**Background**

Small workshops want help with loading machines, driving screws and packing, but have no floor space for a fenced robot. They need a six-axis collaborative robot arm that stands on a bench, works beside people and can be moved to another job by one person. We expect to sell 500 a year.

**Goals**

- Hold 3 kg in every position that the arm can take, with the load's centre up to 100 mm from the tool face.
- Reach 650 mm from the base axis with the tool pointing straight down, from bench level to 300 mm above it.
- Move the tool at 1 m/s at that reach, and return to a taught point within ±0.1 mm.
- Turn the tool without end, for driving screws.
- Limit contact with a person to 150 N at the tool face, and bear that force there.
- After an emergency stop, hold position with the motors dead, while the gripper keeps its supply.
- Cost no more than €8,000 to build.

**Constraints**

- Mass: 15 kg at most.
- Base: on a 150 mm square plate, the cable aside. Four M6 screws with 12 mm washers on a 110 mm circle are fitted from above. Two 4 mm pins stand on the same circle.
- Tool face: ISO 9409-1-50-4-M6.
- Grippers plug in beside the tool face with M8 connectors, one of eight pins (24 V and signals) and one of six (data).
- Our existing cabinet supplies 48 V DC and EtherCAT through one lead with an M23 plug.
- No cable may hang outside the arm.
- IP64, indoors, near coolant and dust.
- We turn, mill, paint and assemble in house. Local suppliers offer sand, die and investment casting, forging, extrusion, sheet metal, laser cutting, plastic and rubber moulding, printing, grinding, plating and circuit boards.

The designer's answer:

### What 3 kg asks of each joint

The axes are J1 (base) to J6 (tool). The links measure 350 mm from J2 to J3 and 280 mm from J3 to J4. J6 lies 129 mm beyond J4, and the tool face 111 mm beyond that crossing.

With the tool down at 650 mm and 300 mm up, J4 must stand 581 mm from J2. The links give 630 mm, so the elbow stays bent.

The worst load lever is longer. With the load 100 mm off the face it is 630 + √(129² + 211²) = 877 mm from J2, so the load alone asks 3 × 9.81 × 0.877 = 26 N m. The links' estimated weights bring J2 to about 61 N m, J3 to 28, J4 to 9 and J5 to 7. J1 carries no weight on a level bench, and J6 none from a centred load.

### The choices that shape the arm

| Choice | Taken | Alternative | Why it loses |
|---|---|---|---|
| Drive sizes | Large for J1–J3, small for J4–J6 | Large throughout | Bought parts weigh 0.59 kg more per joint: 0.59 × 9.81 × (0.63 + 0.64 + 0.71) = 11 N m more on J2, or 72 against its 63 |
| Gear | Strain wave | Planetary | 3 arc minutes of play is 0.57 mm at 650 mm |
| Drive mounting | Cartridge, tested on the bench | Gear and motor seated in the link | Every link casting would need fits of 0.01 mm |
| Link body | Sand casting | Milled from solid | The upper arm's block, 448 × 98 × 106 mm, weighs 13 kg |
| Elbow | Forearm beside the upper arm | Forearm in a fork | A second cheek and bearing; side by side, the beams stay 96 mm apart |

The bench sets the large barrel. Washers of 12 mm on a 110 mm circle leave 98 mm between them. A 98 mm barrel therefore still lets the screws in from above. The small barrels are 70 mm.

The cost aim settles two of these choices. Two cartridge sizes, three of each, give longer runs of the precise parts. Sand patterns suit 500 arms a year, where die-casting tools would burden each link.

### Two cartridges against six axes

| | J1, J2 | J3 | J4–J6 |
|---|---|---|---|
| Highest holding load | 61 N m | 28 N m | 9 N m |
| Motor × ratio × 0.7 efficiency | 0.75 × 120 × 0.7 = 63 N m | 0.75 × 80 × 0.7 = 42 N m | 0.25 × 80 × 0.7 = 14 N m |
| Gear, continuous / peak / momentary | 64 / 113 / 190 N m | 61 / 96 / 160 N m | 10 / 30 / 60 N m |
| Joint speed | 240°/s at 4,800 rpm | 435°/s at 5,800 rpm | 360°/s at 4,800 rpm |
| Brake × ratio | 0.9 × 120 = 108 N m | 0.9 × 80 = 72 N m | 0.3 × 80 = 24 N m |

J3's cartridge differs from J1's and J2's in its gear set alone. At 120 to 1 its motor would have to turn at 420 / 6 × 120 = 8,400 rpm to move the tool straight outward at 1 m/s.

At these speeds the large motors make up to 39 V and the small ones 37 V, below the 48 V supply.

One crossed roller bearing carries each output. J1's sees about 2 × 61 / 0.0643 = 1.9 kN from tilting, against a rating of 20.9 kN. J4's sees about 0.5 kN against 8.36 kN.

The motor carrier holds stator, circular spline and main bearing. The brake housing closes its rear in a tight pilot and carries the second rotor bearing. Dowels and screws take torque from the gear's cup through the output shaft to the output flange.

The neighbouring link ends in a collar that slips over this flange. Radial countersunk screws hold it, and a rubber band covers them.

### Links that are open for assembly but stiff in twist

Both long links are channels with 3.5 mm walls, open toward their covers. Webs under the covers close much of each channel against twist.

The upper arm's open section is 51 mm wide, with a second moment of about 162,000 mm⁴. J2's 61 N m gives 61,000 × 25.5 / 162,000 = 10 N/mm². A 150 N push at the tool face, up to 630 + √(129² + 111²) = 800 mm away, adds 120 N m and brings it to 28 N/mm². Aged A356 yields at about 165 N/mm², which leaves a factor above 5 in this plane. The same push sideways, on the channel's weaker axis, and twist where it lies open between the webs must still be worked out before release, as must the forearm's stresses.

The shoulder and both wrists are mitred housings, each with a cover over its drive board. The two wrist housings are identical.

### Materials and processes at 500 arms a year

| Pieces | Material | Process | What it asks of the shape |
|---|---|---|---|
| Shoulder, upper arm, forearm, wrist housings | A356 | Sand cast on one core, milled | 2 mm of stock at the drive seats |
| Their covers and cap | A356 | Investment cast, milled | Walls of 2.5 to 3.5 mm, tapered screw lugs |
| Foot, tool collar, tool flange | 6061-T6 | Turned; milled or drilled | Round bodies from bar |
| Carriers, bearing caps, brake housings, output shafts and flanges | 7075-T6 | Turned, milled, drilled | Critical seats bored together; flanges hard anodised for their seals |
| Rotor shafts | Stainless 303 | Turned, milled, ground | Stepped seats |
| Cable tubes | Stainless 304 | Turned, ground, chromed | Hard surface under a seal |
| Bands, cable and flange bushes | NBR | Compression moulded | Stretch or snap into place |
| Gaskets | Silicone sponge | Laser cut | Flat outline |
| Trim rings; slip ring arm | ABS; PET | Laser cut | Flat sheet |
| Drive and tool boards | FR4 | Etched, reflowed | Round boards at the cartridge ends and in the tool drum |

Gear sets, motors, bearings, brakes, encoders, seals, connectors, slip ring and fasteners are bought.

### Keeping coolant out

Each cover stands on machined bosses that squeeze a 0.8 mm gasket to 0.5 mm. O-rings seal each cartridge and flange, and a lip seal runs on the flange. A second lip seal, on the cable tube, keeps gear grease from the brake and encoders.

### Cables through turning joints

A hollow centre of 14 mm, or 9 mm in the wrists, takes the leads. At J1 to J5 they are clamped on both sides of the joint. About 105 or 86 mm lies loose between the clamps, so twist never reaches a plug. J6 turns without end, so a slip ring in its tube carries supply and data to the tool.

The cabinet must split its 48 V into three fused rails. A stop opens those for the motors and the brakes. The brakes then close by spring, while the third rail keeps encoders and gripper alive.

### Assembly and service

1. Build the motor, close the carrier and fit the wave generator.
2. Mesh cup and circular spline in view, then lower them over the wave generator.
3. Fit the main bearing and its cap, with a shim picked to suit.
4. Add brake, encoders and board, and run the cartridge in.
5. Screw each cartridge into its link, fit its output flange and thread the harness.
6. Join the links from the foot outward and roll the bands over the screws.
7. Plug in the leads, fit the covers, and calibrate.

Drive boards are reached under the covers. A cartridge comes out whole once its leads are unplugged, and the link on its output flange and the flange itself are off.

### Check against the brief

| Target | Verdict |
|---|---|
| 3 kg in every position, 100 mm off the face | To be tested: on estimated link weights J2 needs 61 of 63 N m and J4 9 of 10, too close to call before the links are weighed |
| 650 mm reach, tool down | Met: 581 of 630 mm used at the highest point |
| 1 m/s at that reach | Met sideways and straight outward, missed on a slant near the top. Sideways takes 88°/s of J1's 240. Straight outward asks more: at 300 mm up, with the elbow high, J3 acts at a lever of 0.136 m and J2 at 0.245 m, so they turn at 420 and 235°/s, of 435 and 240. Upward J3's lever there is 0.243 m, so a move outward and 29° above level would need √(1/0.136² + 1/0.243²) = 8.4 rad/s of it, or 483°/s, and the tool is held to 435 / 483 = 0.90 m/s. A winding for 3,600 rpm and 120 to 1 gears throughout would stop both at 180°/s, and the tool at 0.43 m/s there and 0.57 m/s at bench level. The faster winding takes 11.6 A instead of 7.2, for which the large boards' bridges are sized. The slant stays open: J3 needs a motor for 483 / 6 × 80 = 6,440 rpm, against 6,000 now, or the buyer must say whether 0.90 m/s will do there |
| ±0.1 mm | To be tested; one step of the 19-bit output encoder is 0.008 mm at 650 mm |
| Endless tool axis | Met: J6 has no travel limit, and its slip ring allows 300 rpm against the joint's 60 |
| 150 N contact | Sensing, from motor current and two encoders per joint, to be tested. Bearing the force is met by the gears on estimated link weights, narrowly at J2, but not yet shown for the two long links. At full stretch 120 N m on J2, before any weight, passes the gear's 113 N m peak, and J4 sees 150 × 0.17 + 9 = 34.5 N m against 30, so the gears are also specified by their momentary peak, which makers rate apart for collisions: 190 N m for J1 and J2 against 120 + 61 = 181, the 61 to be confirmed on weighed links and kept under 190 − 120 = 70, 160 N m for J3 against 150 × 0.45 + 28 = 96, and 60 N m for J4–J6 against 34.5. Each such hit costs the cup some of its life, so the controller counts them and calls for a new gear at the maker's limit: the brakes sit behind the gears and can't hold an arm whose cup has failed |
| Hold after a stop | Met: 108 against 61 N m, J3's 72 against 28, and 24 against 9; gripper stays supplied if the cabinet feeds the three rails apart |
| 15 kg | Met at an estimated 13 kg |
| Base plate and screws | Met: foot 128 mm across on the 150 mm plate, with four M6 clearance holes and two 4 mm pin holes on the 110 mm circle |
| Tool face, M8 connectors, 48 V, EtherCAT, M23 | Met at the tool: four M6 on a 50 mm circle, M8 sockets of eight and six pins. The M23 plug carries EtherCAT and 48 V, but whether the existing cabinet can switch three rails is still to be asked of the buyer; if not, it must be altered |
| No outside cables | Met, apart from the supply lead |
| IP64 | To be tested |
| €8,000 | Not costed, which must be done before release; served by two drive sizes, repeated wrist housings and sand castings |

The weak spots stay open. J2 has about 2 N m of continuous torque left at full stretch, and speeding up there draws on its peak. A larger gear would need a larger barrel, and J1, which shares the cartridge, would then cover the bench screws. If the weighed links ask more than 63 N m of J2 or 10 N m of J4, they must be made lighter.

There are no hard stops, so the controller limits travel: J3 to 160° either way from its zero, and J1, J2, J4 and J5 to 360°. At the wrists' end cover screws the gasket has only 1.2 mm of land, so those covers' screws have sealing washers. The leads' life in twist needs an endurance test, which hasn't been run yet.

design.py (build123d, millimetres) builds the pieces and their assembly, and ends with product, the parts list, where each made piece names the folder of its shop programs. Its other words: bodies: what moves as one, the first standing still; joins: how the copies of a body hold; joints: a tree, each at 0 in the pose drawn; couples: gears, screws, belts and cables; cables: drawn only; order: each copy with the way it comes from, and how far; show: about six seconds of the product at work; stands: false if it is held, hung or bolted down; mounted: what a wall, door or bench holds; yearly: how many are made in a year; spec: the ratings, loads, sizes and flows of such a product; drives: what moves each axis; tools: tool points with their payload. Part 1 of 3:

FILE: design.py
"""Six-axis collaborative arm, 3 kg payload: cast links with a drive cartridge in each barrel."""
import math
from functools import cache

from build123d import *


FOOT_TURN, UPPER_ANGLE, FORE_ANGLE, WRIST_ANGLE = 17, 141, 52, 0.5
TOOL_SWING, TOOL_TURN = 44.5, 45

# ---- Screws by their thread
PITCH = {2: 0.4, 2.5: 0.45, 3: 0.5, 4: 0.7, 5: 0.8, 6: 1}
CLEAR = {2: 2.4, 2.5: 2.9, 3: 3.4, 4: 4.5, 5: 5.5, 6: 6.6}
HEAD = {2: 3.8, 2.5: 4.5, 3: 5.5, 4: 7, 5: 8.5, 6: 10}
COUNTERBORE = {2: 4.2, 2.5: 5, 3: 6}
KEY = {2: 1.5, 2.5: 2, 3: 2.5, 4: 3, 5: 4, 6: 5}
COVER_BOSS = {2.5: 4.4, 3: 5.2}  # under a cover, round each screw
SUNK_HEAD, SUNK_BY = 2.24, 0.25  # countersunk head over thread; its depth under a round face
LEAD, SMALL_LEAD = 0.5, 0.3  # lead-in chamfers
SLIP, BEARING_TIGHT, BEARING_BOND, BOND = 0.03, 0.01, 0.02, 0.05  # fits on the diameter
CLAMP_GAP = 0.3  # the output flange clamps the main bearing's inner ring, which comes up to 0.1 under its width, and stands this far off the shaft
SHIM, NIP, SKIRT_PLAY = 0.3, 0.02, 0.1  # the cap lands on the carrier, and nips the outer ring through a shim that is picked to suit it
SPLINE_PLAY, PILOT_TIGHT = 0.01, 0.04  # circular spline (H6/h6) and brake housing (H7/r6) in the carrier, which set the wave generator's axis
PILOT_PLAY, DOWEL_TIGHT, SLEEVE_TIGHT = 0.09, 0.02, (0.1, 0.25)
BAND_STRETCH, BAND_LIP, BAND_PRELOAD = 0.012, 1.2, 0.3


# ---- Drive cartridges: z = 0 is the barrel's mouth, +z the output side
class LARGE:
    """J1, J2 and J3"""
    name, barrel, band = "Large", 98, 12
    collar, pilot, shoulder_bore = 93, 86, 63  # the driven link's end
    collar_screw, collar_screws, collar_screw_z = (4, 10), 12, 6.3
    flange_dowel, flange_dowel_r = (4, 10), 39
    flange_screw, flange_screws, flange_screw_r, flange_pocket = (4, 12), 8, 19, (48, 60)
    shaft_dowel, shaft_dowel_r, shaft_dowel_angles = (5, 12), 20, (0, 135)  # shaft to flange, which fits one way only
    face_ring, body_ring = 66, 76.5  # O-ring bores
    mouth, body = 93, 78  # the carrier's flange and body
    mount_screw, tie_screw, mount_places, mount_r, mount_dowel = (3, 25), (3, 12), 16, 43.25, (3, 8)
    main, main_pitch, main_roller, shim, seal = (50, 80, 13), 64.3, 4.9, 70, (60, 72, 4)  # crossed roller bearing in an H7 seat, its shim's bore, lip seal
    ratio, spline, spline_width, teeth_d, cup, cup_gap = 120, 70, 7.5, 50.8, 21.3, 3  # strain wave cup set 20
    spline_screw, spline_screws, spline_screw_r = (3, 12), 16, 31
    boss, cup_screw, cup_screws, cup_screw_r, cup_bore, cup_dowel, cup_dowel_r = 32, (5, 12), 8, 12, 16, (3, 8), 13.5
    tube_bore, tube_seal, tube_bearing, tube_ring = 14, (15, 21, 3), (15, 21, 4), 17  # the cable tube, its lip seal and its 6702
    bearing, bearing_ring, shaft_bore, drive_flat = (25, 37, 7), 28.8, 18, 0.8  # 6805
    stator, stator_bore, stack, winding, stator_rim, rotor_bore = 70, 51, 10, 5, 2, 40  # frameless motor 70 x 10
    brake, brake_length, brake_screw, brake_screw_r, brake_grip = 56, 12, (2.5, 12), 24.5, 8
    end_d, end_pilot, end_screw, plug_slot, lead_r, lead_notch = 73, 70.5, (3, 8), 20, 30.8, 14  # brake housing
    board, board_hole, reader_hole, post_screw, post_r, spacer = 70, 15, 18, (3, 12), 31.3, (6, 4)
    sockets = {"power": (0, 17, -33), "control": (11, 16, -31), "bus": (-12, 17, -29.5)}  # x, and the mouths' y toward the bore and toward the link
    ways, peg, peg_x, peg_back = [(x, height) for x in (3, 0, -3) for height in (2.2, 5.2)], 3, (0,), 4.68  # Micro-Fit 3.0, six ways, plus and return in turn
    harness, bundle = 5, [(1.6, 0), (0, 0), *[(x, k * y) for x, y in ((1.17, 1.3), (-0.27, 1.73), (-1.52, 0.88)) for k in (1, -1)]]  # the packed leads, and where each lies
    motor_plug, motor_leads, encoder_plug = 10, 3.9, (-10.5, -28)


class SMALL:
    """J4, J5 and J6"""
    name, barrel, band = "Small", 70, 9
    collar, pilot, shoulder_bore = 66, 60, 38  # the driven link's end
    collar_screw, collar_screws, collar_screw_z = (3, 8), 8, 4.7
    flange_dowel, flange_dowel_r = (3, 8), 26.5
    flange_screw, flange_screws, flange_screw_r, flange_pocket = (3, 12), 6, 11.5, (30, 36)
    shaft_dowel, shaft_dowel_r, shaft_dowel_angles = (2.5, 10), 12.3, (0, 120)  # shaft to flange, which fits one way only
    face_ring, body_ring = 41, 53.5  # O-ring bores
    mouth, body = 65.5, 55  # the carrier's flange and body
    mount_screw, tie_screw, mount_places, mount_r, mount_dowel = (2.5, 20), (2.5, 10), 12, 30.1, (2.5, 8)
    main, main_pitch, main_roller, shim, seal = (30, 55, 10), 42.1, 3.8, 45, (38, 48, 4)  # crossed roller bearing in an H7 seat, its shim's bore, lip seal
    ratio, spline, spline_width, teeth_d, cup, cup_gap = 80, 50, 6, 35.56, 18.5, 2  # strain wave cup set 14
    spline_screw, spline_screws, spline_screw_r = (3, 12), 6, 22
    boss, cup_screw, cup_screws, cup_screw_r, cup_bore, cup_dowel, cup_dowel_r = 23, (3, 10), 6, 8.5, 11, (3, 6), 8.75
    tube_bore, tube_seal, tube_bearing, tube_ring = 9, (10, 14, 3), (10, 15, 4), 11.6  # the cable tube, its lip seal and its 6700
    bearing, bearing_ring, shaft_bore, drive_flat = (17, 26, 5), 19.9, 12, 0.4  # 6803
    stator, stator_bore, stack, winding, stator_rim, rotor_bore = 50, 35, 8, 4, 1.6, 26  # frameless motor 50 x 8
    brake, brake_length, brake_screw, brake_screw_r, brake_grip = 39, 9, (2, 8), 16.8, 5
    end_d, end_pilot, end_screw, plug_slot, lead_r, lead_notch = 53, 50.5, (2.5, 6), 16, 21.7, 10  # brake housing
    board, board_hole, reader_hole, post_screw, post_r, spacer = 50, 11, 15, (2, 10), 22.2, (4, 3)
    sockets = {"power": (0, 12.7, -23.5), "control": (7.2, 12.5, -22), "bus": (-8.4, 14, -21)}  # x, and the mouths' y toward the bore and toward the link
    ways, peg, peg_x, peg_back = [(x, height) for height in (2.4, 4.9) for x in (-1.25, 1.25)], 1.7, (-1.25, 1.25), 3.2  # Nano-Fit, four ways in and two out
    harness, bundle = 3.8, [(1.23, -0.4), (-0.3, -0.84), (-0.75, 0.86), (0.75, 0.86)]  # the packed leads, and where each lies
    motor_plug, motor_leads, encoder_plug = 7.5, 3, (-8.2, -19.5)


CAP_RIM, CARRIER_FRONT, MAIN_FRONT, SHAFT_FRONT, TUBE_FRONT = -3, -8, -6, -4, -7
HEAD_SLOT, SEAL_LEAD = 6, (0.8, 1.6)  # room for a screw's head in the cap; the cone that opens the lip seal
RUN_GAP, FLANGE_WEB, SHOULDER, SEAT_RING = 0.5, 2, 5, 10.5  # turning gap, screw seat, link shoulder, housing seat
DOWEL_OUT, DOWEL_DEPTH, DOWEL_BOSS = 3, 4, 2  # a flange's dowel
FACE_CORD, FACE_GROOVE, BODY_CORD, BODY_GROOVE, SEAT_PLAY = 1.5, (2, 1.15), 1, (1.3, 0.65), 0.2  # O-rings
AIR_GAP, MAGNET_OVER, STATOR_SLOTS, ROTOR_POLES, CAM_BALLS = 0.6, 2, 18, 20, 23
TIES, END_SCREW_ANGLES, BOARD_T, READER_T = 4, (70, 110, 250, 290), 1.6, 1
GRIP, CLAMP_BITE, BUSH_TIGHT = 0.4, 0.3, 0.2  # on the diameter: a bush's throat under the packed leads, ferrule or tie into its neck, the bush in its hole
BUSH_WALL, BUSH_RIM, BUSH_BRIM, BUSH_BARB = 1.2, 0.6, 0.9, 0.4  # both bushes: the neck's wall, the brim's overhang and thickness, the barb
BUSH_THROAT, BUSH_NOSE, BUSH_FLARE, BUSH_FLAT = 1.4, (2, 6.6), 4, 1  # cable bush: where its throat and nose lie under the board; the flats that key it
BUSH_NECK, BUSH_CONE, BUSH_KEY, BUSH_SLIT = (8, 13), 2, 4, 0.5  # flange bush: its neck, the wall at its cone's foot, the notch that keys it
FERRULE, FERRULE_WALL, TIE_STRAP, TIE_HEAD = 4, 0.3, (2.5, 1), (5, 3.6, 4.7)
PLUG_OUT, PLUG_IN = {"power": 7, "control": 2.5, "bus": 2}, {"power": 3, "control": -0.5, "bus": -0.5}  # a plug's back outside its socket, and its leads' ends inside
POWER_LEAD, CONTROL_LEAD, BUS_LEAD, SIGNAL_HEIGHT = 1.5, 1.2, 2, 2.5
BRAKE_PLUG_H, ENCODER_LEAD, BEND, LAY = 6, 1, 3.15, 60  # a cable's bend in diameters; the degrees by which the leads swing to and fro in a tube


def circle(r, count, start=0):
    return [(r * math.cos(a), r * math.sin(a)) for a in (math.radians(start + 360 * k / count) for k in range(count))]


for j in (LARGE, SMALL):  # stations along the cartridge, from the mouth inward
    j.face = j.band + 1
    j.main_back = MAIN_FRONT - j.main[2]
    j.seat = j.main_back - 3
    j.groove = j.seat - 5
    j.cup_face = j.main_back - j.cup_gap
    j.cup_wall, j.cup_relief = 0.012 * j.teeth_d, j.cup_face + 0.3 * j.cup_gap
    j.boss_back = j.cup_face - 7 * j.cup_wall
    j.mount_tap = j.mount_screw[1] - CAP_RIM + j.seat + 0.7
    j.tie_tap = j.tie_screw[1] - CAP_RIM + CARRIER_FRONT + 1
    j.flange_tap = j.flange_screw[1] - FLANGE_WEB + SHAFT_FRONT + 2 * PITCH[j.flange_screw[0]]
    j.shaft_dowel_end, j.cup_dowel_end = FLANGE_WEB - LEAD - j.shaft_dowel[1], j.boss_back + 0.2 + j.cup_dowel[1]
    j.bearing_seat, j.flat, j.tube = (j.bearing[1] + BEARING_BOND) / 2, j.bearing[0] / 2 - j.drive_flat, j.tube_bearing[0]
    j.hub_bore = j.bearing[0] + BEARING_TIGHT + BEARING_BOND
    j.spline_front = j.cup_face - j.cup
    j.spline_back = j.spline_front - j.spline_width
    j.front_bearing = j.spline_back - 1.5
    j.wall_back = j.front_bearing - j.bearing[2]
    j.stack_front = j.wall_back - 0.7 - j.winding
    j.stack_back = j.stack_front - j.stack
    j.rotor_front, j.rotor_back = j.stack_front + MAGNET_OVER, j.stack_back - MAGNET_OVER
    j.rear_bearing = j.rotor_back - 0.5
    j.rear_back = j.rear_bearing - j.bearing[2]
    j.floor_front, j.floor_back = j.stack_back - j.winding - 1, j.rear_back - 1
    j.end_screw_z = j.floor_back - 2.2
    j.carrier_back = j.end_screw_z - j.end_screw[0] - 1.5
    j.brake_back = j.floor_back - j.brake_length
    j.hub_back, j.shaft_back, j.tracks = j.brake_back + 3.3, j.brake_back + 1.3, j.brake_back - 0.5
    j.reader = j.brake_back - 1
    j.tube_back = j.reader - READER_T + 0.3
    j.board_z = j.reader - READER_T - j.spacer[1]
    j.board_top = j.board_z - BOARD_T
    j.throat, j.neck = (j.harness - GRIP) / 2, (j.harness - GRIP) / 2 + BUSH_WALL
    j.tie_at = circle(j.mount_r, TIES)
    j.mount_at = [p for k, p in enumerate(circle(j.mount_r, j.mount_places)) if k % (j.mount_places // TIES)]
    j.dowel_at = circle(j.mount_r, 1, 180 / j.mount_places)
    j.spline_at = circle(j.spline_screw_r, j.spline_screws)
    j.cup_at = circle(j.cup_screw_r, j.cup_screws)
    j.flange_at = circle(j.flange_screw_r, j.flange_screws, 180 / j.flange_screws)
    j.cup_dowel_at = circle(j.cup_dowel_r, 2, 180 / j.cup_screws)
    j.shaft_dowel_at = [circle(j.shaft_dowel_r, 1, angle)[0] for angle in j.shaft_dowel_angles]
    j.brake_at = circle(j.brake_screw_r, 3, 90)
    j.post_at = circle(j.post_r, 4, 45)
    j.collar_angles = [360 * (k + 0.5) / j.collar_screws for k in range(j.collar_screws)]

# ---- Castings
WALL, COVER_WALL, STOCK, LUG_RUN, LUG_DRAFT = 3.5, 2.5, 2, 24, 1
SEAM, GASKET, SEAM_CORNER = 0.5, 0.8, 4  # gap under a cover, which its bosses set; the sponge gasket in it; the corner of a mitred housing's seat
SEAL_WASHER = (4.8, 0.5)  # under the wrist covers' screws, where the cartridge leaves the gasket only 1.2 of land
MARK_D, MARK_DEPTH, SCALLOP_D, SCALLOP_DEPTH, SCALLOP_Z = 4, 1, 12, 0.5, -10.5  # zero marks beside the bands


class SHOULDER_SIZES:
    """Mitred housing: the drive's barrel runs down -z, the stub along -y"""
    joint, down, stub, outer, inner = LARGE, 87, 52, 24, 2.5
    seat, end = 3, 41  # the cover's seam
    screw, screw_floor, lug_r, lug_depth, lug_bore = (3, 40), 34.2, 5, 13, 79
    screws = [(0, 44.2), (31, -31.5), (-31, -31.5)]
    mark, mark_depth = Pos(0, -joint.barrel / 2, -joint.barrel / 2 - MARK_D) * Rot(90, 0, 0), 0.3  # zero mark, in the crease under the stub


class WRIST_SIZES:
    joint, down, stub, outer, inner = SMALL, 66, 54, 19, 6
    seat, end = 3, 42  # the cover's seam
    screw, screw_floor, lug_r, lug_depth, lug_bore = (2.5, 25), 22.5, 4.5, 12, 55.6
    screws = [(0, 31.2), (22, -33), (-22, -33)]
    mark, mark_depth = Pos(0, joint.face + MARK_D - stub - joint.band, -joint.barrel / 2) * Rot(180, 0, 0), MARK_DEPTH  # zero mark, under the stub


class UPPER:
    """Dog-bone link: x runs from its first axis to its second, the covered face lies on z = 0, the barrels run down -z"""
    length, radii, barrels = 350, (LARGE.barrel / 2, LARGE.barrel / 2), (120, 120)
    half_width, depth, flare, corner, blend, edge = 25.5, 56, 70, 14, 20, 13
    rim, screw, screw_floor, screw_seat, lug_r, lug_depth = -14, (3, 14), -5, 6.5, 4.5, 9
    screws = [(x, k * y) for x, y in ((-30.5, 28), (47, 19), (350 - 47, 19), (350 + 30.5, 28)) for k in (1, -1)]
    ribs, rib_height, webs, lug_bore = (110, 175, 240), 18, ((76, 150), (200, 274)), 74


class FORE:
    length, radii, barrels = 280, (LARGE.barrel / 2, SMALL.barrel / 2), (64, 100)
    half_width, depth, flare, corner, blend, edge = 21.5, 44, 60, 15, 16, 10
    rim, screw, screw_floor, screw_seat, lug_r, lug_depth = -10.5, (2.5, 10), -6.5, 5, 4, 9
    cover_from, cap_from = 62, 226
    screws = [(x, k * 17.5) for x in (77, 98, 187, 207) for k in (1, -1)]
    cap_screws = [(233.5, 11), (233.5, -11), (280 + 31.2, 0)]
    bridges, bridge_depth = ((57, 67), (221, 238)), 7
    ribs, rib_height, webs, lug_bore = (110, 170), 12, ((60, 118), (162, 230)), 54
    seams, seam_width, seam_depth = (79, 103, 189, 213), 0.8, 0.4  # fine lines round the beam; the last runs on across the cover


FLARE_SINK = 1  # a flare runs out this far inside its barrel
WEB_SINK = 1  # the webs lie this far under the seat
TRIM_OUT, TRIM_IN, TRIM_T, TRIM_GROOVE, TRIM_PLAY = 66, 55, 1, 0.8, 0.2

# ---- Foot
FOOT_D, FOOT_RIM, FOOT_H, FOOT_FLOOR = 128, 6, 22, 3
FOOT_BOLT, FOOT_BOLT_R, POCKET_R, POCKET_FLOOR, POCKET_FLARE = 6, 55, 6.3, 7, 20  # the four bolts and their 12 mm washers belong to the bench, and are left out with it
SLOT_W, SLOT_RUN, SLOT_FLOOR, SLOT_ANGLES, FOOT_DOWEL = 6, 4, 8, (0, 180, 270), 4
GLAND_D, GLAND_PITCH, GLAND_Z, GLAND_FACE, GLAND_NOTCH, GLAND_CORNER, GLAND_TAP = 16, 1.5, 11, 51, 28, 3, 11
LEAD_D, PLUG_D, PLUG_LENGTH, PLUG_BORE, PLUG_DEPTH = 9, 26, 75, 22, 14  # the lead and its M23 plug
PLUG_JOINTS, PLUG_RIBS, PLUG_FLATS, PLUG_FLAT_LENGTH = (16, 42), (9, 11, 13), 25, 18  # between its nut, body and sleeve; the nut's grooves; the sleeve's flats
PLUG_AT = 170

# ---- Tool end, in the last cartridge's coordinates
TOOL_SEAM, DRUM_FACE, TOOL_FACE, DRUM_ROOM, DRUM_FLOOR, TOOL_SPIGOT = 16, 38.5, 45, 46, 31, 3.5
TOOL_RING, TOOL_GROOVE_Z, TOOL_GROOVE = 44.5, 17.8, (1.3, 0.75)  # O-ring on the spigot
ISO_RIM, ISO_RECESS, ISO_DEPTH, ISO_R, ISO_THREAD, ISO_TAP, ISO_PIN, ISO_PIN_DEPTH = 63, 31.5, 6, 25, 6, 8, 6, 7  # ISO 9409-1-50-4-M6
TOOL_SCREW, TOOL_SCREW_Z, TOOL_SCREW_R, TOOL_DOWEL = (2.5, 8), 13, 26.5, (3, 8)
TOOL_SCREW_AT, TOOL_DOWEL_AT = circle(TOOL_SCREW_R, 6, 30), circle(TOOL_SCREW_R, 1, 180)
LIGHT_Z, LIGHT_BORE, LIGHT_D = 12, 66, 71  # status light, between the collar's shoulder and the seam
LIGHT_HOLE, LIGHT_LEAD, LIGHT_ANGLE = 2, 1, 105
SOCKET_D, SOCKET_PITCH, SOCKET_FLAT, SOCKET_Y, SOCKET_Z = 8, 0.5, 32, 7.5, 25  # M8 sockets
TOOL_BOARD, TOOL_POST, TOOL_POST_AT, TOOL_SPACER = 44, (2, 10), circle(18.5, 3), SMALL.spacer
TOOL_BOARD_Z = DRUM_FLOOR - TOOL_SPACER[1]
TOOL_PLUG_X, TOOL_PLUG_Y, TOOL_PLUG_H, TOOL_LEADS = 11.5, 8.3, 1, 1.8  # the board's sockets for the two M8 sockets
RING_PLUG_Y, RING_PLUG_H, LIGHT_PLUG, LIGHT_PLUG_H = 4.8, 8, (-2, 13.5), 6.3  # its upright sockets for the slip ring and the light
RING_D, RING_LENGTH, RING_STEM, RING_FLAT, RING_STEM_OUT, RING_LEADS, RING_SLEEVE = 7.9, 20, 3, 1, 2.5, 1.5, 12  # slip ring
RING_ARM, RING_ARM_T, RING_POST = 5.5, 0.5, 3  # its torque arm, and the post of the board that holds it
RING_SPACER = (SMALL.spacer[0], SMALL.spacer[1] - RING_ARM_T)

UP, DOWN = (Align.CENTER, Align.CENTER, Align.MIN), (Align.CENTER, Align.CENTER, Align.MAX)


# ---- Features that many pieces share
def chamfered(points):
    """A profile of (r, z); a third value chamfers that corner."""
    out = []
    for k, (r, z, *size) in enumerate(points):
        for other in (points[k - 1], points[(k + 1) % len(points)]) if size else [None]:
            share = size[0] / math.dist((r, z), other[:2]) if other else 0
            out.append((r + share * (other[0] - r), z + share * (other[1] - z)) if other else (r, z))
    return out


def half_section(points):
    with BuildSketch(Plane.XZ) as sketch:
        with BuildLine():
            Polyline(*chamfered(points), close=True)
        make_face()
    return sketch.sketch


def turned(points):
    with BuildPart() as part:
        revolve(half_section(points), Axis.Z)
    return part.part


def ring(inner, outer, low, high, edge=0):
    corner = (edge,) if edge else ()
    return [(inner / 2, low, *corner), (outer / 2, low, *corner), (outer / 2, high, *corner), (inner / 2, high, *corner)]


def on(points, z, flip=False):
    """Places on the plane z that look up, or down if flipped."""
    return [Pos(x, y, z) * Rot(180 * flip, 0, 0) for x, y in points]


def around(r, z, angles):
    """Places on a cylinder that look outward."""
    return [Rot(0, 0, a) * Pos(r, 0, z) * Rot(0, 90, 0) for a in angles]


def drilled(places, d, depth):
    with Locations(*places):
        Cylinder(d / 2, depth, align=DOWN, mode=Mode.SUBTRACT)


def spotted(places, d, depth):
    """A shallow hole that ends in the drill's point."""
    hole = turned([(0, 0.1), (d / 2, 0.1), (d / 2, -depth), (0, -depth - 0.3 * d)])
    add([place * hole for place in places], mode=Mode.SUBTRACT)


def tapped(places, d, depth, through=False):
    """A thread, with the tap drill three pitches deeper if it is blind."""
    core, deeper = d - PITCH[d], depth + 3 * PITCH[d]
    blind = [] if through else [(core / 2, -depth), (core / 2, -deeper)]
    hole = turned([(0, 0), (d / 2, 0), (d / 2, -depth), *blind, (0, -depth if through else -deeper)])
    add([place * hole for place in places], mode=Mode.SUBTRACT)


def countersunk(places, d, depth):
    top = SUNK_HEAD * d / 2 + SUNK_BY
    hole = turned([(0, 0.1), (top + 0.1, 0.1), (CLEAR[d] / 2, CLEAR[d] / 2 - top), (CLEAR[d] / 2, -depth), (0, -depth)])
    add([place * hole for place in places], mode=Mode.SUBTRACT)


def counterbored(places, d, seat, above, below):
    """A screw's seat at each place, open above and with a clearance hole below."""
    with Locations(*places):
        Cylinder(seat / 2, above, align=UP, mode=Mode.SUBTRACT)
    drilled(places, CLEAR[d], below)


def collar_profile(j):
    """The end of a driven link that slips over an output flange, from the outside round to the shoulder's bore."""
    return [(j.collar / 2, j.band), (j.collar / 2, RUN_GAP, SMALL_LEAD), (j.pilot / 2, RUN_GAP, LEAD), (j.pilot / 2, j.face), (j.shoulder_bore / 2, j.face)]


def collar_holes(j, place):
    countersunk([place * p for p in around(j.collar / 2, j.collar_screw_z, j.collar_angles)], j.collar_screw[0], (j.collar - j.pilot) / 2 + 1)
    drilled([place * p for p in on([(j.flange_dowel_r, 0)], j.face, True)], j.flange_dowel[0] + SLIP, DOWEL_DEPTH)


def collar(j, place):
    add(place * turned([*collar_profile(j), (j.shoulder_bore / 2, j.face + SHOULDER), (j.barrel / 2 - 1, j.face + SHOULDER), (j.barrel / 2 - 1, j.band)]))
    collar_holes(j, place)


def seat_ring(j, place):
    """The cast step in a barrel that a cartridge is screwed to."""
    return place * turned([(j.barrel / 2 - 1, 0), (j.mouth / 2 - STOCK, 0), (j.mouth / 2 - STOCK, j.seat + STOCK), (j.body / 2 - STOCK, j.seat + STOCK),
                           (j.body / 2 - STOCK, j.seat - SEAT_RING), (j.barrel / 2 - 1, j.seat - SEAT_RING)])


def scallop():
    """The zero mark at a barrel's mouth, as a ball mill leaves it."""
    r = SCALLOP_D / 2
    with BuildPart() as mark:
        with BuildSketch(Plane.XZ):
            with BuildLine():
                RadiusArc((0, -r), (r, 0), -r)
                Polyline((r, 0), (r, 1 - SCALLOP_Z), (0, 1 - SCALLOP_Z), (0, -r))
            make_face()
        revolve(axis=Axis.Z)
    return mark.part


def scallop_place(j, place):
    return place * Pos(0, (j.barrel + SCALLOP_D) / 2 - SCALLOP_DEPTH, SCALLOP_Z)


def cartridge_seat(j, place):
    bore, low = (j.body + SEAT_PLAY) / 2, j.seat - SEAT_RING - 1
    add(place * turned([(0, 0), (j.mouth / 2 + LEAD, 0), (j.mouth / 2, -LEAD), (j.mouth / 2, j.seat), (bore, j.seat, LEAD), (bore, low), (0, low)]), mode=Mode.SUBTRACT)
    tapped([place * p for p in on(j.mount_at, j.seat)], j.mount_screw[0], j.mount_tap)
    drilled([place * p for p in on(j.dowel_at, j.seat)], j.mount_dowel[0] - DOWEL_TIGHT, SEAT_RING)
    add(scallop_place(j, place) * scallop(), mode=Mode.SUBTRACT)


def lugs(places, low, high, draft=0):
    """Screw lugs (x, y, angle, radius) that run at that angle into the wall."""
    with BuildPart() as part:
        for x, y, angle, r in places:
            with BuildSketch(Plane.XY.offset(low)):
                with Locations(Pos(x, y) * Rot(0, 0, angle) * Pos(LUG_RUN / 2, 0)):
                    SlotCenterToCenter(LUG_RUN, 2 * r)
            extrude(amount=high - low, taper=-draft)
    return part.part


def cover_bosses(places, d):
    """A cover's screws draw tight on these, which set the gasket's squeeze."""
    with Locations(*places):
        Cylinder(COVER_BOSS[d] / 2, SEAM, align=DOWN)


def dowel_boss(j, place):
    """Closes the dowel's hole, which lies outside the flange's O-ring."""
    return place * lugs([(j.flange_dowel_r, 0, 0, j.flange_dowel[0] + 1)], j.face, j.face + SHOULDER + DOWEL_BOSS)


# ---- Mitred housings
def mitre(radius, down, out, outer, inner):
    """Two equal barrels that meet in a mitre, rounded by outer at its tip and by inner in its crease."""
    mean, lean, weight = (outer + inner) / 2, (outer - inner) / 2 / radius, math.sqrt(0.5)
    square = [(0, 1), (1, 1), (1, 0), (1, -1), (0, -1), (-1, -1), (-1, 0), (-1, 1), (0, 1)]
    bends = [[(x, s, s - mean - lean * s), (x, s, s), (x, s - mean - lean * s, s)] for x, s in ((a * radius, b * radius) for a, b in square)]
    faces = [Face.make_bezier_surface(bends[k:k + 3], [[1, weight, 1], [weight, 0.5, weight], [1, weight, 1]]) for k in (0, 2, 4, 6)]
    for way, length, normal in ((Vector(0, 0, 1), down, (0, lean - 1, 1)), (Vector(0, 1, 0), out, (0, 1, lean - 1))):
        barrel = Solid.make_cylinder(radius, length + radius + 1, Plane(way * -length, x_dir=(1, 0, 0), z_dir=way)).split(Plane(way * -mean, z_dir=normal), Keep.BOTTOM)
        faces += [f for f in barrel.faces() if f.geom_type != GeomType.PLANE or abs(f.normal_at().dot(way)) > 0.999]
    return Solid(Shell(faces))


def mitre_skin(m, down=0, out=0):
    return mitre(m.joint.barrel / 2, m.down + down, m.stub + out, m.outer, m.inner)


def mitre_room(m, wall):
    return mitre(m.joint.barrel / 2 - wall, m.down + 1, m.stub + 10, m.outer - wall, m.inner + wall)


def mitre_drive(m):
    return Pos(0, 0, -m.down) * Rot(0, 180, 0)


def mitre_collar(m):
    return Plane((0, -m.stub - m.joint.band, 0), x_dir=(1, 0, 0), z_dir=(0, 1, 0)).location


def mitre_lugs(m, low, high, draft=0):
    return lugs([(x, y, angle, m.lug_r) for (x, y), angle in zip(m.screws, (90, 0, 180))], low, high, draft)


def cover_space(m, inset):
    """What lies beyond the housing's seam, drawn in by inset."""
    with BuildPart() as space:
        with Locations((0, inset - m.end, m.seat + inset)):
            Box(2 * m.joint.barrel, 2 * m.joint.barrel, m.joint.barrel, align=(Align.CENTER, Align.MIN, Align.MIN))
        fillet(space.edges().filter_by(Axis.X).sort_by(lambda e: e.center().Y + e.center().Z)[0], SEAM_CORNER - inset)
    return space.part


@cache
def mitre_core(m):
    with BuildPart() as room:
        add(mitre_room(m, WALL))
        add([mitre_lugs(m, m.seat - m.lug_depth, m.seat + STOCK + 1), seat_ring(m.joint, mitre_drive(m)), dowel_boss(m.joint, mitre_collar(m))], mode=Mode.SUBTRACT)
    return room.part


def mitred_housing(m):
    j = m.joint
    with BuildPart() as housing:
        add(mitre_skin(m))
        add([mitre_core(m), cover_space(m, 0)], mode=Mode.SUBTRACT)
        collar(j, mitre_collar(m))
        cartridge_seat(j, mitre_drive(m))
        drilled(on([(0, 0)], m.seat), m.lug_bore, m.lug_depth + 1)  # the lugs are milled clear of the cartridge
        tapped(on(m.screws, m.seat), m.screw[0], m.screw[1] - m.screw_floor + m.seat + 1)
        spotted([m.mark], MARK_D, m.mark_depth)
    return housing.part


def mitre_cover_room(m):
    with BuildPart() as room:
        add(mitre_room(m, COVER_WALL))
        add(mitre_lugs(m, 0, m.joint.barrel, LUG_DRAFT), mode=Mode.SUBTRACT)
        Cylinder(m.lug_bore / 2, 1 - m.down - m.joint.reader + READER_T, align=UP)
    return room.part


def mitred_cover(m):
    with BuildPart() as cover:
        add(mitre_skin(m))
        add(cover_space(m, SEAM), mode=Mode.INTERSECT)
        add(mitre_cover_room(m), mode=Mode.SUBTRACT)
        cover_bosses(on(m.screws, m.seat + SEAM), m.screw[0])
        counterbored(on(m.screws, m.screw_floor), m.screw[0], COUNTERBORE[m.screw[0]], m.joint.barrel / 2, m.screw_floor)
    return cover.part


def mitre_gasket_sizes(m):
    """Middle of the bend (y, z), its inner radius, and the gasket's outer and inner radius and half widths."""
    y, z = SEAM_CORNER - m.end, m.seat + SEAM_CORNER
    outer, inner = m.joint.barrel / 2 - 0.2, m.joint.barrel / 2 - WALL
    return y, z, SEAM_CORNER - SEAM / 2 - GASKET / 2, outer, inner, math.sqrt(outer ** 2 - z ** 2), math.sqrt(inner ** 2 - z ** 2)


def mitre_gasket_floor(m):
    y, _, _, outer, _, wide, narrow = mitre_gasket_sizes(m)
    with BuildSketch() as outline:
        with Locations((0, outer - wide)):
            Circle(wide)
            Rectangle(2 * wide, outer - wide - y, align=(Align.CENTER, Align.MAX))
    with BuildSketch() as floor:
        add(outline.sketch)
        Circle(narrow, mode=Mode.SUBTRACT)
        Rectangle(2 * narrow, 2 * wide, align=(Align.CENTER, Align.MAX), mode=Mode.SUBTRACT)
        for x, at in m.screws:
            with Locations((x, at)):
                Circle(m.lug_r)
                if x:
                    Rectangle(wide - abs(x), 2 * m.lug_r, align=(Align.MIN if x > 0 else Align.MAX, Align.CENTER))
                Circle(COVER_BOSS[m.screw[0]] / 2, mode=Mode.SUBTRACT)
        Circle(m.lug_bore / 2, mode=Mode.SUBTRACT)
        add(outline.sketch, mode=Mode.INTERSECT)
    return floor.sketch


def mitred_gasket(m):
    y, z, bend, outer, inner, wide, narrow = mitre_gasket_sizes(m)
    with BuildPart() as gasket:
        extrude(Pos(0, 0, z - bend - GASKET) * mitre_gasket_floor(m), amount=GASKET, dir=(0, 0, 1))
        with BuildSketch(Plane.XZ.offset(-y)):
            with Locations(*[(k * (wide + narrow) / 2, z - bend - GASKET / 2) for k in (1, -1)]):
                Rectangle(wide - narrow, GASKET)
        revolve(axis=Axis((0, y, z), (-1, 0, 0)), revolution_arc=90)
        with BuildSketch(Plane.XZ.offset(bend - y)):
            Circle(outer)
            Circle(inner, mode=Mode.SUBTRACT)
            with Locations((0, z)):
                Rectangle(3 * outer, 3 * outer, align=(Align.CENTER, Align.MAX), mode=Mode.SUBTRACT)
        extrude(amount=GASKET)
    return gasket.part


def make_shoulder():
    return mitred_housing(SHOULDER_SIZES)


def make_shoulder_cover():
    return mitred_cover(SHOULDER_SIZES)


def make_shoulder_gasket():
    return mitred_gasket(SHOULDER_SIZES)


def make_wrist_housing():
    return mitred_housing(WRIST_SIZES)


def make_wrist_cover():
    return mitred_cover(WRIST_SIZES)


def make_wrist_gasket():
    return mitred_gasket(WRIST_SIZES)


# ---- Upper arm and forearm
@cache
def dog_bone(a, wall=0, longer=(0, 0)):
    """A link's outer body, or with wall the room inside it: a flared beam blended into two barrels."""
    half, flare, depth = a.half_width - wall, a.flare + wall, a.depth - 2 * wall
    ends = [(x, way, r - wall, length + more - wall + bool(wall)) for x, way, r, length, more in zip((0, a.length), (1, -1), a.radii, a.barrels, longer)]
    with BuildPart(Plane.XY.offset(-wall)) as link:
        with BuildSketch(Plane.XY.offset(-wall)):
            with BuildLine():
                waist = []
                for x, way, r, _ in ends:
                    r -= FLARE_SINK
                    run, share = way * math.sqrt((r + flare) ** 2 - (half + flare) ** 2), r / (r + flare)
                    for side in (1, -1):
                        RadiusArc((x + run * share, side * (half + flare) * share), (x + run, side * half), -side * way * flare)
                    Line((x + run * share, (half + flare) * share), (x + run * share, -(half + flare) * share))
                    waist.append(x + run)
                for side in (1, -1):
                    Line((waist[0], side * half), (waist[1], side * half))
            make_face()
        extrude(amount=depth, dir=(0, 0, -1))
        fillet([e for e in link.edges().group_by(Axis.Z)[0] if abs(e.center().Y) > 1], a.corner - wall)
        for x, way, r, length in ends:
            with Locations((x, 0)):
                Cylinder(r, length, align=DOWN, rotation=(0, 0, 90 + 90 * way))
            fillet([e for e in link.edges() if all(abs(math.hypot((e @ t).X - x, (e @ t).Y) - r) < 1e-3 for t in (0, 0.5, 1))
                    and -depth - 0.1 < (e @ 0.5).Z + wall < -0.1 and ((e @ 0.5).X - x) * way > 0], a.blend)
        fillet(link.faces().sort_by(Axis.Z)[-1].edges(), a.edge - wall)
    return link.part


def link_drive(a, end):
    """The cartridge in a link's first or second barrel; its -y side faces the beam."""
    return Plane((end * a.length, 0, -a.barrels[end]), x_dir=(0, 2 * end - 1, 0), z_dir=(0, 0, -1)).location


def link_lugs(a, screws, r):
    """Lugs that run square into a link's flank or barrel."""
    return [(x, y, math.degrees(math.atan2(y, min(x, 0) + max(x - a.length, 0))), r) for x, y in screws]


def slab(x0, x1, z0, z1):
    """A block right across a link."""
    return Solid.make_box(x1 - x0, 2 * LARGE.barrel, z1 - z0, Plane((x0, -LARGE.barrel, z0)))


def ribs(a):
    return [slab(x - WALL / 2, x + WALL / 2, -a.depth, WALL + a.rib_height - a.depth) for x in a.ribs]


def webs(a):
    """They close the channel to a box, which carries the link's twist; the harness runs under them."""
    top = a.rim - SEAM - WEB_SINK
    return [slab(*span, top - WALL, top) for span in a.webs]


def cover_tap(a):
    return a.screw[1] - a.screw_floor + a.rim - SEAM + 0.7


def link_gasket(a, span, places, axes, bars=()):
    """The seat's outline, from the outer body inward by one wall, with the lugs and bridges, and clear of the cartridges on these axes."""
    low = a.rim - SEAM / 2 - GASKET / 2
    with BuildPart() as hole:
        add(dog_bone(a, WALL))
        add([*bars, lugs(places, low - 1, 0)], mode=Mode.SUBTRACT)
    with BuildPart() as gasket:
        add(dog_bone(a, 0.2))
        add(slab(*span, low, low + GASKET), mode=Mode.INTERSECT)
        add(hole.part, mode=Mode.SUBTRACT)
        drilled(on([p[:2] for p in places], 0), COVER_BOSS[a.screw[0]], -2 * low)
        drilled(on([(x, 0) for x in axes], 0), a.lug_bore, -2 * low)
    return gasket.part


UPPER_SPAN = (-LARGE.barrel, UPPER.length + LARGE.barrel)
FORE_SPAN = (FORE.cover_from, FORE.length + LARGE.barrel)
FORE_COVER_SPAN, FORE_CAP_SPAN = (FORE.cover_from + SEAM, FORE.cap_from - SEAM / 2), (FORE.cap_from + SEAM / 2, FORE_SPAN[1])
UPPER_LUGS, FORE_COVER_LUGS = link_lugs(UPPER, UPPER.screws, UPPER.lug_r), link_lugs(FORE, FORE.screws, FORE.lug_r)
FORE_END_LUG = link_lugs(FORE, FORE.cap_screws[2:], WRIST_SIZES.lug_r)
FORE_LUGS = FORE_COVER_LUGS + link_lugs(FORE, FORE.cap_screws[:2], FORE.lug_r) + FORE_END_LUG
FORE_CAP_LUGS = [(x, y, 180, FORE.lug_r) for x, y in FORE.cap_screws[:2]] + FORE_END_LUG
FORE_COLLAR = Pos(0, 0, -FORE.barrels[0] - LARGE.band)


@cache
def upper_arm_core():
    seat = UPPER.rim - SEAM
    with BuildPart() as room:
        add(dog_bone(UPPER, WALL))
        add([lugs(UPPER_LUGS, seat - UPPER.lug_depth, seat + STOCK + 1), *ribs(UPPER), *webs(UPPER)], mode=Mode.SUBTRACT)
        add([seat_ring(LARGE, link_drive(UPPER, end)) for end in (0, 1)], mode=Mode.SUBTRACT)
    return room.part


def make_upper_arm():
    seat = UPPER.rim - SEAM
    with BuildPart() as arm:
        add(dog_bone(UPPER))
        add(slab(*UPPER_SPAN, seat, 1), mode=Mode.SUBTRACT)
        add(upper_arm_core(), mode=Mode.SUBTRACT)
        for end in (0, 1):
            cartridge_seat(LARGE, link_drive(UPPER, end))
        drilled(on([(0, 0), (UPPER.length, 0)], seat), UPPER.lug_bore, UPPER.lug_depth + 1)  # the lugs are milled clear of the cartridges
        tapped(on(UPPER.screws, seat), UPPER.screw[0], cover_tap(UPPER))
    return arm.part


def link_cover_room(a, span, places):
    with BuildPart() as room:
        add(dog_bone(a, COVER_WALL + 0.5))
        add(slab(span[0] + WALL, span[1] - WALL, a.rim - 2, 0), mode=Mode.INTERSECT)
        add(lugs(places, a.rim - 3, 0, LUG_DRAFT), mode=Mode.SUBTRACT)
    return room.part


def link_cover(a, span, places):
    with BuildPart() as cover:
        add(dog_bone(a))
        add(slab(*span, a.rim, 1), mode=Mode.INTERSECT)
        add(link_cover_room(a, span, places), mode=Mode.SUBTRACT)
        cover_bosses(on([p[:2] for p in places], a.rim), a.screw[0])
        counterbored(on([p[:2] for p in places], a.screw_floor), a.screw[0], a.screw_seat, -a.rim, -a.rim)
    return cover.part.fix()


def make_upper_arm_cover():
    with BuildPart() as cover:
        add(link_cover(UPPER, UPPER_SPAN, UPPER_LUGS))
        with BuildSketch():  # grooves for the trim rings
            with Locations((0, 0), (UPPER.length, 0)):
                Circle((TRIM_OUT + TRIM_PLAY) / 2)
                Circle((TRIM_IN - TRIM_PLAY) / 2, mode=Mode.SUBTRACT)
        extrude(amount=-TRIM_GROOVE, mode=Mode.SUBTRACT)
    return cover.part.fix()


def make_upper_arm_gasket():
    return link_gasket(UPPER, UPPER_SPAN, UPPER_LUGS, (0, UPPER.length))


def make_trim_ring():
    with BuildPart() as trim:
        with BuildSketch():
            Circle(TRIM_OUT / 2)
            Circle(TRIM_IN / 2, mode=Mode.SUBTRACT)
        extrude(amount=TRIM_T)
    return trim.part


def forearm_bridges():
    return [slab(*span, FORE.rim - SEAM - FORE.bridge_depth, 0) for span in FORE.bridges]


@cache
def forearm_core():
    seat = FORE.rim - SEAM
    with BuildPart() as room:
        add(dog_bone(FORE, WALL))
        add(lugs(FORE_LUGS, seat - FORE.lug_depth, seat + STOCK + 1), mode=Mode.SUBTRACT)
        add([*forearm_bridges(), *ribs(FORE), *webs(FORE), seat_ring(SMALL, link_drive(FORE, 1)), dowel_boss(LARGE, FORE_COLLAR)], mode=Mode.SUBTRACT)
    return room.part


def forearm_seams(stations=FORE.seams, middle=0, corner=FORE.corner):
    """What the fine lines take off the beam's face and flanks."""
    with BuildPart() as lines:
        for x in stations:
            with BuildSketch(Plane.YZ.offset(x)):
                with Locations((0, middle)):
                    RectangleRounded(2 * (FORE.half_width + 1), 2 * (FORE.depth + 1), corner + 1)
                    RectangleRounded(2 * (FORE.half_width - FORE.seam_depth), 2 * (FORE.depth - FORE.seam_depth), corner - FORE.seam_depth, mode=Mode.SUBTRACT)
            extrude(amount=FORE.seam_width / 2, both=True)
    return lines.part


def forearm_cover_seam():
    return forearm_seams(FORE.seams[-1:], -FORE.depth, FORE.edge)


def make_forearm():
    seat = FORE.rim - SEAM
    with BuildPart() as arm:
        add(dog_bone(FORE))
        add(slab(*FORE_SPAN, seat, 1), mode=Mode.SUBTRACT)
        add([forearm_core(), forearm_seams()], mode=Mode.SUBTRACT)
        collar(LARGE, FORE_COLLAR)
        cartridge_seat(SMALL, link_drive(FORE, 1))
        drilled(on([(FORE.length, 0)], seat), FORE.lug_bore, FORE.lug_depth + 1)  # the end lug is milled clear of the cartridge
        tapped(on(FORE.screws + FORE.cap_screws, seat), FORE.screw[0], cover_tap(FORE))
        spotted([FORE_COLLAR * p for p in around(LARGE.barrel / 2, LARGE.face + MARK_D - 1, [0])], MARK_D, MARK_DEPTH)
    return arm.part


def make_forearm_cover():
    with BuildPart() as cover:
        add(link_cover(FORE, FORE_COVER_SPAN, FORE_COVER_LUGS))
        with BuildSketch(Plane.XY.offset(FORE.screw_floor)):  # the screws' seats open to the flanks
            with Locations(*[(x, y + math.copysign(FORE.screw_seat, y)) for x, y in FORE.screws]):
                Rectangle(FORE.screw_seat, 2 * FORE.screw_seat)
        extrude(amount=-FORE.rim, mode=Mode.SUBTRACT)
        add(forearm_cover_seam(), mode=Mode.SUBTRACT)
    return cover.part


def make_forearm_cap():
    return link_cover(FORE, FORE_CAP_SPAN, FORE_CAP_LUGS)


def make_forearm_gasket():
    return link_gasket(FORE, (FORE_COVER_SPAN[0], FORE_SPAN[1]), FORE_LUGS, (FORE.length,), forearm_bridges())


# ---- Foot and tool end
FOOT_COLLAR = Pos(0, 0, FOOT_H + LARGE.band) * Rot(180, 0, 0)
FOOT_BOLT_AT = circle(FOOT_BOLT_R, 4, 45)


def foot_profile():
    top = FOOT_H + LARGE.band
    return [(0, 0), (FOOT_D / 2, 0, LEAD), (FOOT_D / 2, FOOT_RIM), (LARGE.barrel / 2, FOOT_H), *[(r, top - z, *c) for r, z, *c in collar_profile(LARGE)],
            (LARGE.shoulder_bore / 2, FOOT_FLOOR), (0, FOOT_FLOOR)]


def bolt_pocket():
    """Round behind the bolt and flaring outward, about the bolt's place."""
    x, y = -POCKET_R * math.sin(math.radians(POCKET_FLARE)), POCKET_R * math.cos(math.radians(POCKET_FLARE))
    far = (x + 3 * POCKET_R, y + 3 * POCKET_R * math.tan(math.radians(POCKET_FLARE)))
    with BuildSketch() as pocket:
        with BuildLine():
            ThreePointArc((x, y), (-POCKET_R, 0), (x, -y))
            Polyline((x, -y), (far[0], -far[1]), far, (x, y))
        make_face()
    return pocket.sketch


def make_foot():
    with BuildPart() as foot:
        revolve(half_section(foot_profile()), Axis.Z)
        with BuildSketch(Plane.XY.offset(POCKET_FLOOR)):
            with PolarLocations(FOOT_BOLT_R, 4, 45):
                add(bolt_pocket())
        extrude(amount=FOOT_H - POCKET_FLOOR, mode=Mode.SUBTRACT)
        with BuildSketch(Plane.XY.offset(SLOT_FLOOR)):
            with Locations(*[Rot(0, 0, a) * Pos(FOOT_BOLT_R, 0) for a in SLOT_ANGLES]):
                SlotCenterToCenter(SLOT_RUN, SLOT_W)
        extrude(amount=FOOT_H - SLOT_FLOOR, mode=Mode.SUBTRACT)
        drilled(on(FOOT_BOLT_AT, POCKET_FLOOR), CLEAR[FOOT_BOLT], POCKET_FLOOR)
        drilled(on(circle(FOOT_BOLT_R, 2), SLOT_FLOOR), FOOT_DOWEL, SLOT_FLOOR)
        with BuildSketch():  # seat of the cable gland
            with Locations((0, GLAND_FACE)):
                RectangleRounded(GLAND_NOTCH, GLAND_NOTCH, GLAND_CORNER, align=(Align.CENTER, Align.MIN))
        extrude(amount=FOOT_H, mode=Mode.SUBTRACT)
        drilled(around(GLAND_FACE, GLAND_Z, [90]), GLAND_D, GLAND_TAP)
        drilled(around(GLAND_FACE, GLAND_Z, [90]), GLAND_D - GLAND_PITCH, GLAND_FACE / 2)
        collar_holes(LARGE, FOOT_COLLAR)
    return foot.part

def tool_collar_profile():
    j, spigot, (wide, deep) = SMALL, (DRUM_ROOM - SLIP) / 2, TOOL_GROOVE
    groove = [(spigot - inward, TOOL_GROOVE_Z + k * wide / 2) for inward, k in ((0, 1), (deep, 1), (deep, -1), (0, -1))]
    return [*collar_profile(j), (j.shoulder_bore / 2, TOOL_SEAM + TOOL_SPIGOT), (spigot, TOOL_SEAM + TOOL_SPIGOT, SMALL_LEAD), *groove, (spigot, TOOL_SEAM),
            (LIGHT_BORE / 2, TOOL_SEAM, SMALL_LEAD), (LIGHT_BORE / 2, LIGHT_Z), (j.barrel / 2, LIGHT_Z, SMALL_LEAD), (j.barrel / 2, j.band)]


LIGHT_HOLE_AT = around(LIGHT_BORE / 2, (LIGHT_Z + TOOL_SEAM) / 2, [LIGHT_ANGLE])


def make_tool_collar():
    with BuildPart() as part:
        revolve(half_section(tool_collar_profile()), Axis.Z)
        collar_holes(SMALL, Pos())
        counterbored(on(TOOL_SCREW_AT, TOOL_SCREW_Z, True), TOOL_SCREW[0], COUNTERBORE[TOOL_SCREW[0]], TOOL_SCREW_Z - SMALL.face, TOOL_SEAM - TOOL_SCREW_Z)
        drilled(on(TOOL_DOWEL_AT, TOOL_SEAM), TOOL_DOWEL[0] + SLIP, TOOL_SEAM - SMALL.face)
        drilled(LIGHT_HOLE_AT, LIGHT_HOLE, (LIGHT_BORE - SMALL.shoulder_bore) / 2 + 1)
    return part.part


def tool_flange_profile():
    r, rim = SMALL.barrel / 2, (ISO_RIM - SLIP) / 2
    return [(0, DRUM_FLOOR), (DRUM_ROOM / 2, DRUM_FLOOR), (DRUM_ROOM / 2, TOOL_SEAM, LEAD), (r, TOOL_SEAM, SMALL_LEAD), (r, DRUM_FACE, LEAD), (rim, DRUM_FACE),
            (rim, TOOL_FACE, LEAD), (ISO_RECESS / 2, TOOL_FACE, LEAD), (ISO_RECESS / 2, TOOL_FACE - ISO_DEPTH), (0, TOOL_FACE - ISO_DEPTH)]


SOCKET_AT = [Pos(SOCKET_FLAT, k * SOCKET_Y, SOCKET_Z) * Rot(0, 90, 0) for k in (1, -1)]


def make_tool_flange():
    with BuildPart() as flange:
        revolve(half_section(tool_flange_profile()), Axis.Z)
        tapped(on(circle(ISO_R, 4, 45), TOOL_FACE), ISO_THREAD, ISO_TAP)
        drilled(on([(ISO_R, 0)], TOOL_FACE), ISO_PIN, ISO_PIN_DEPTH)
        split(bisect_by=Plane.YZ.offset(SOCKET_FLAT), keep=Keep.BOTTOM)
        drilled(SOCKET_AT, SOCKET_D, SOCKET_FLAT / 2)
        tapped(on(TOOL_SCREW_AT, TOOL_SEAM, True), TOOL_SCREW[0], TOOL_SCREW[1] - TOOL_SEAM + TOOL_SCREW_Z + 1)
        drilled(on(TOOL_DOWEL_AT, TOOL_SEAM, True), TOOL_DOWEL[0] - DOWEL_TIGHT, TOOL_DOWEL[1] / 2)
        tapped(on(TOOL_POST_AT, DRUM_FLOOR, True), TOOL_POST[0], TOOL_POST[1] - BOARD_T - TOOL_SPACER[1] + 1)
    return flange.part


def make_tool_board():
    with BuildPart() as board:
        with BuildSketch():
            Circle(TOOL_BOARD / 2)
            with Locations(*TOOL_POST_AT):
                Circle(TOOL_POST[0] / 2 + 0.1, mode=Mode.SUBTRACT)
        extrude(amount=BOARD_T)
    return board.part


def make_slip_ring_arm():
    """Holds the slip ring's stem still by its flat, from under one of the board's spacers."""
    with BuildPart() as arm:
        with BuildSketch():
            with Locations((SMALL.post_r / 2, 0)):
                SlotCenterToCenter(SMALL.post_r, RING_ARM)
            Circle(RING_STEM / 2 + 0.05, mode=Mode.SUBTRACT)
            with Locations((RING_FLAT + 0.05, 0)):
                Rectangle(RING_STEM, RING_STEM, align=(Align.MIN, Align.CENTER))
            with Locations((SMALL.post_r, 0)):
                Circle(CLEAR[SMALL.post_screw[0]] / 2, mode=Mode.SUBTRACT)
        extrude(amount=RING_ARM_T)
    return arm.part


# ---- Made pieces of a cartridge
def carrier_profile(j):
    """The brake housing's pilot is bored in one chucking with the seats of stator and front bearing, and is wider than the stator, so that no glue smears it."""
    flange, body, lip, bore, pilot = (j.mouth - SLIP) / 2, j.body / 2, j.bearing[1] / 2 - 1.2, (j.stator + BOND) / 2, j.end_pilot / 2
    relief, windings, coil_room, (wide, deep) = j.teeth_d / 2 + 1, j.stator / 2 - j.stator_rim + 1, j.stack_front + j.winding + 1, BODY_GROOVE
    return [(flange, CARRIER_FRONT, SMALL_LEAD), (j.main[1] / 2, CARRIER_FRONT, SMALL_LEAD), (j.main[1] / 2, j.main_back), (j.spline / 2, j.main_back, LEAD), (j.spline / 2, j.spline_back),
            (relief, j.spline_back), (relief, j.spline_back - 0.6), (lip, j.spline_back - 0.6), (lip, j.front_bearing), (j.bearing_seat, j.front_bearing),
            (j.bearing_seat, coil_room, SMALL_LEAD), (windings, coil_room), (windings, j.stack_front), (bore, j.stack_front), (bore, j.floor_front + 1.5), (pilot, j.floor_front + 0.5),
            (pilot, j.carrier_back, SMALL_LEAD), (body, j.carrier_back, LEAD), (body, j.groove - wide / 2), (body - deep, j.groove - wide / 2), (body - deep, j.groove + wide / 2),
            (body, j.groove + wide / 2), (body, j.seat), (flange, j.seat, LEAD)]


def motor_carrier(j):
    with BuildPart() as carrier:
        revolve(half_section(carrier_profile(j)), Axis.Z)
        drilled(on(j.mount_at, CARRIER_FRONT), CLEAR[j.mount_screw[0]], CARRIER_FRONT - j.seat)
        drilled(on(j.dowel_at, CARRIER_FRONT), j.mount_dowel[0] + SLIP, CARRIER_FRONT - j.seat)
        tapped(on(j.tie_at, CARRIER_FRONT), j.tie_screw[0], j.tie_tap)
        tapped(on(j.spline_at, j.spline_back), j.spline_screw[0], j.spline_back - j.wall_back, through=True)
        countersunk(around(j.body / 2, j.end_screw_z, END_SCREW_ANGLES), j.end_screw[0], (j.body - j.stator) / 2 + 1)
    return carrier.part


def cap_profile(j):
    """Its skirt slips over the main bearing's outer ring and lands on the carrier, right under the screws; its shoulder nips that ring through the shim."""
    rim, skirt, shoulder, seat, lip = j.mouth / 2 - 0.1, (j.main[1] + SKIRT_PLAY) / 2, MAIN_FRONT + SHIM - NIP, j.seal[1] / 2, j.seal[0] / 2 + 1.5
    return [(lip, 0), (rim, 0, SMALL_LEAD), (rim, CARRIER_FRONT), (skirt, CARRIER_FRONT, SMALL_LEAD), (skirt, shoulder), (seat, shoulder, LEAD), (seat, -1), (lip, -1)]


def bearing_cap(j):
    with BuildPart() as cap:
        revolve(half_section(cap_profile(j)), Axis.Z)
        with BuildSketch():
            with PolarLocations(j.mount_r + HEAD_SLOT / 2, j.mount_places):
                SlotCenterToCenter(HEAD_SLOT, HEAD_SLOT)
        extrude(amount=CAP_RIM, mode=Mode.SUBTRACT)
        drilled(on(j.mount_at + j.tie_at, CAP_RIM), CLEAR[j.mount_screw[0]], CAP_RIM - CARRIER_FRONT)
    return cap.part


def output_shaft_profile(j):
    hub, seat = (j.main[0] + BEARING_TIGHT) / 2, j.cup_bore / 2
    return [(j.tube_bore / 2, SHAFT_FRONT, LEAD), (hub, SHAFT_FRONT, LEAD), (hub, j.main_back), (hub + 2.5, j.main_back), (hub + 2.5, j.cup_relief), (j.boss / 2, j.cup_relief),
            (j.boss / 2, j.cup_face), (seat, j.cup_face, SMALL_LEAD), (seat, TUBE_FRONT), (j.tube_bore / 2, TUBE_FRONT)]


def output_shaft(j):
    with BuildPart() as shaft:
        revolve(half_section(output_shaft_profile(j)), Axis.Z)
        tapped(on(j.cup_at, SHAFT_FRONT), j.cup_screw[0], SHAFT_FRONT - j.cup_face, through=True)
        tapped(on(j.flange_at, SHAFT_FRONT), j.flange_screw[0], j.flange_tap)
        drilled(on(j.shaft_dowel_at, SHAFT_FRONT), j.shaft_dowel[0] - DOWEL_TIGHT, SHAFT_FRONT - j.shaft_dowel_end)
        drilled(on(j.cup_dowel_at, j.cup_face, True), j.cup_dowel[0] - DOWEL_TIGHT, j.cup_dowel_end - j.cup_face)
    return shaft.part


def cable_tube_profile(j):
    """Its head lies in the output shaft and centres the cup; the inner seal runs on its stem, whose end carries a bearing and the output encoder's ring."""
    head, stem, bore = (j.cup_bore - SLIP) / 2, (j.tube + BEARING_TIGHT) / 2, j.tube_bore / 2
    return [(bore, TUBE_FRONT), (head, TUBE_FRONT, SMALL_LEAD), (head, j.boss_back + 1), (stem, j.boss_back + 0.5), (stem, j.tube_back, SMALL_LEAD), (bore, j.tube_back)]


def cable_tube(j):
    with BuildPart() as tube:
        revolve(half_section(cable_tube_profile(j)), Axis.Z)
    return tube.part
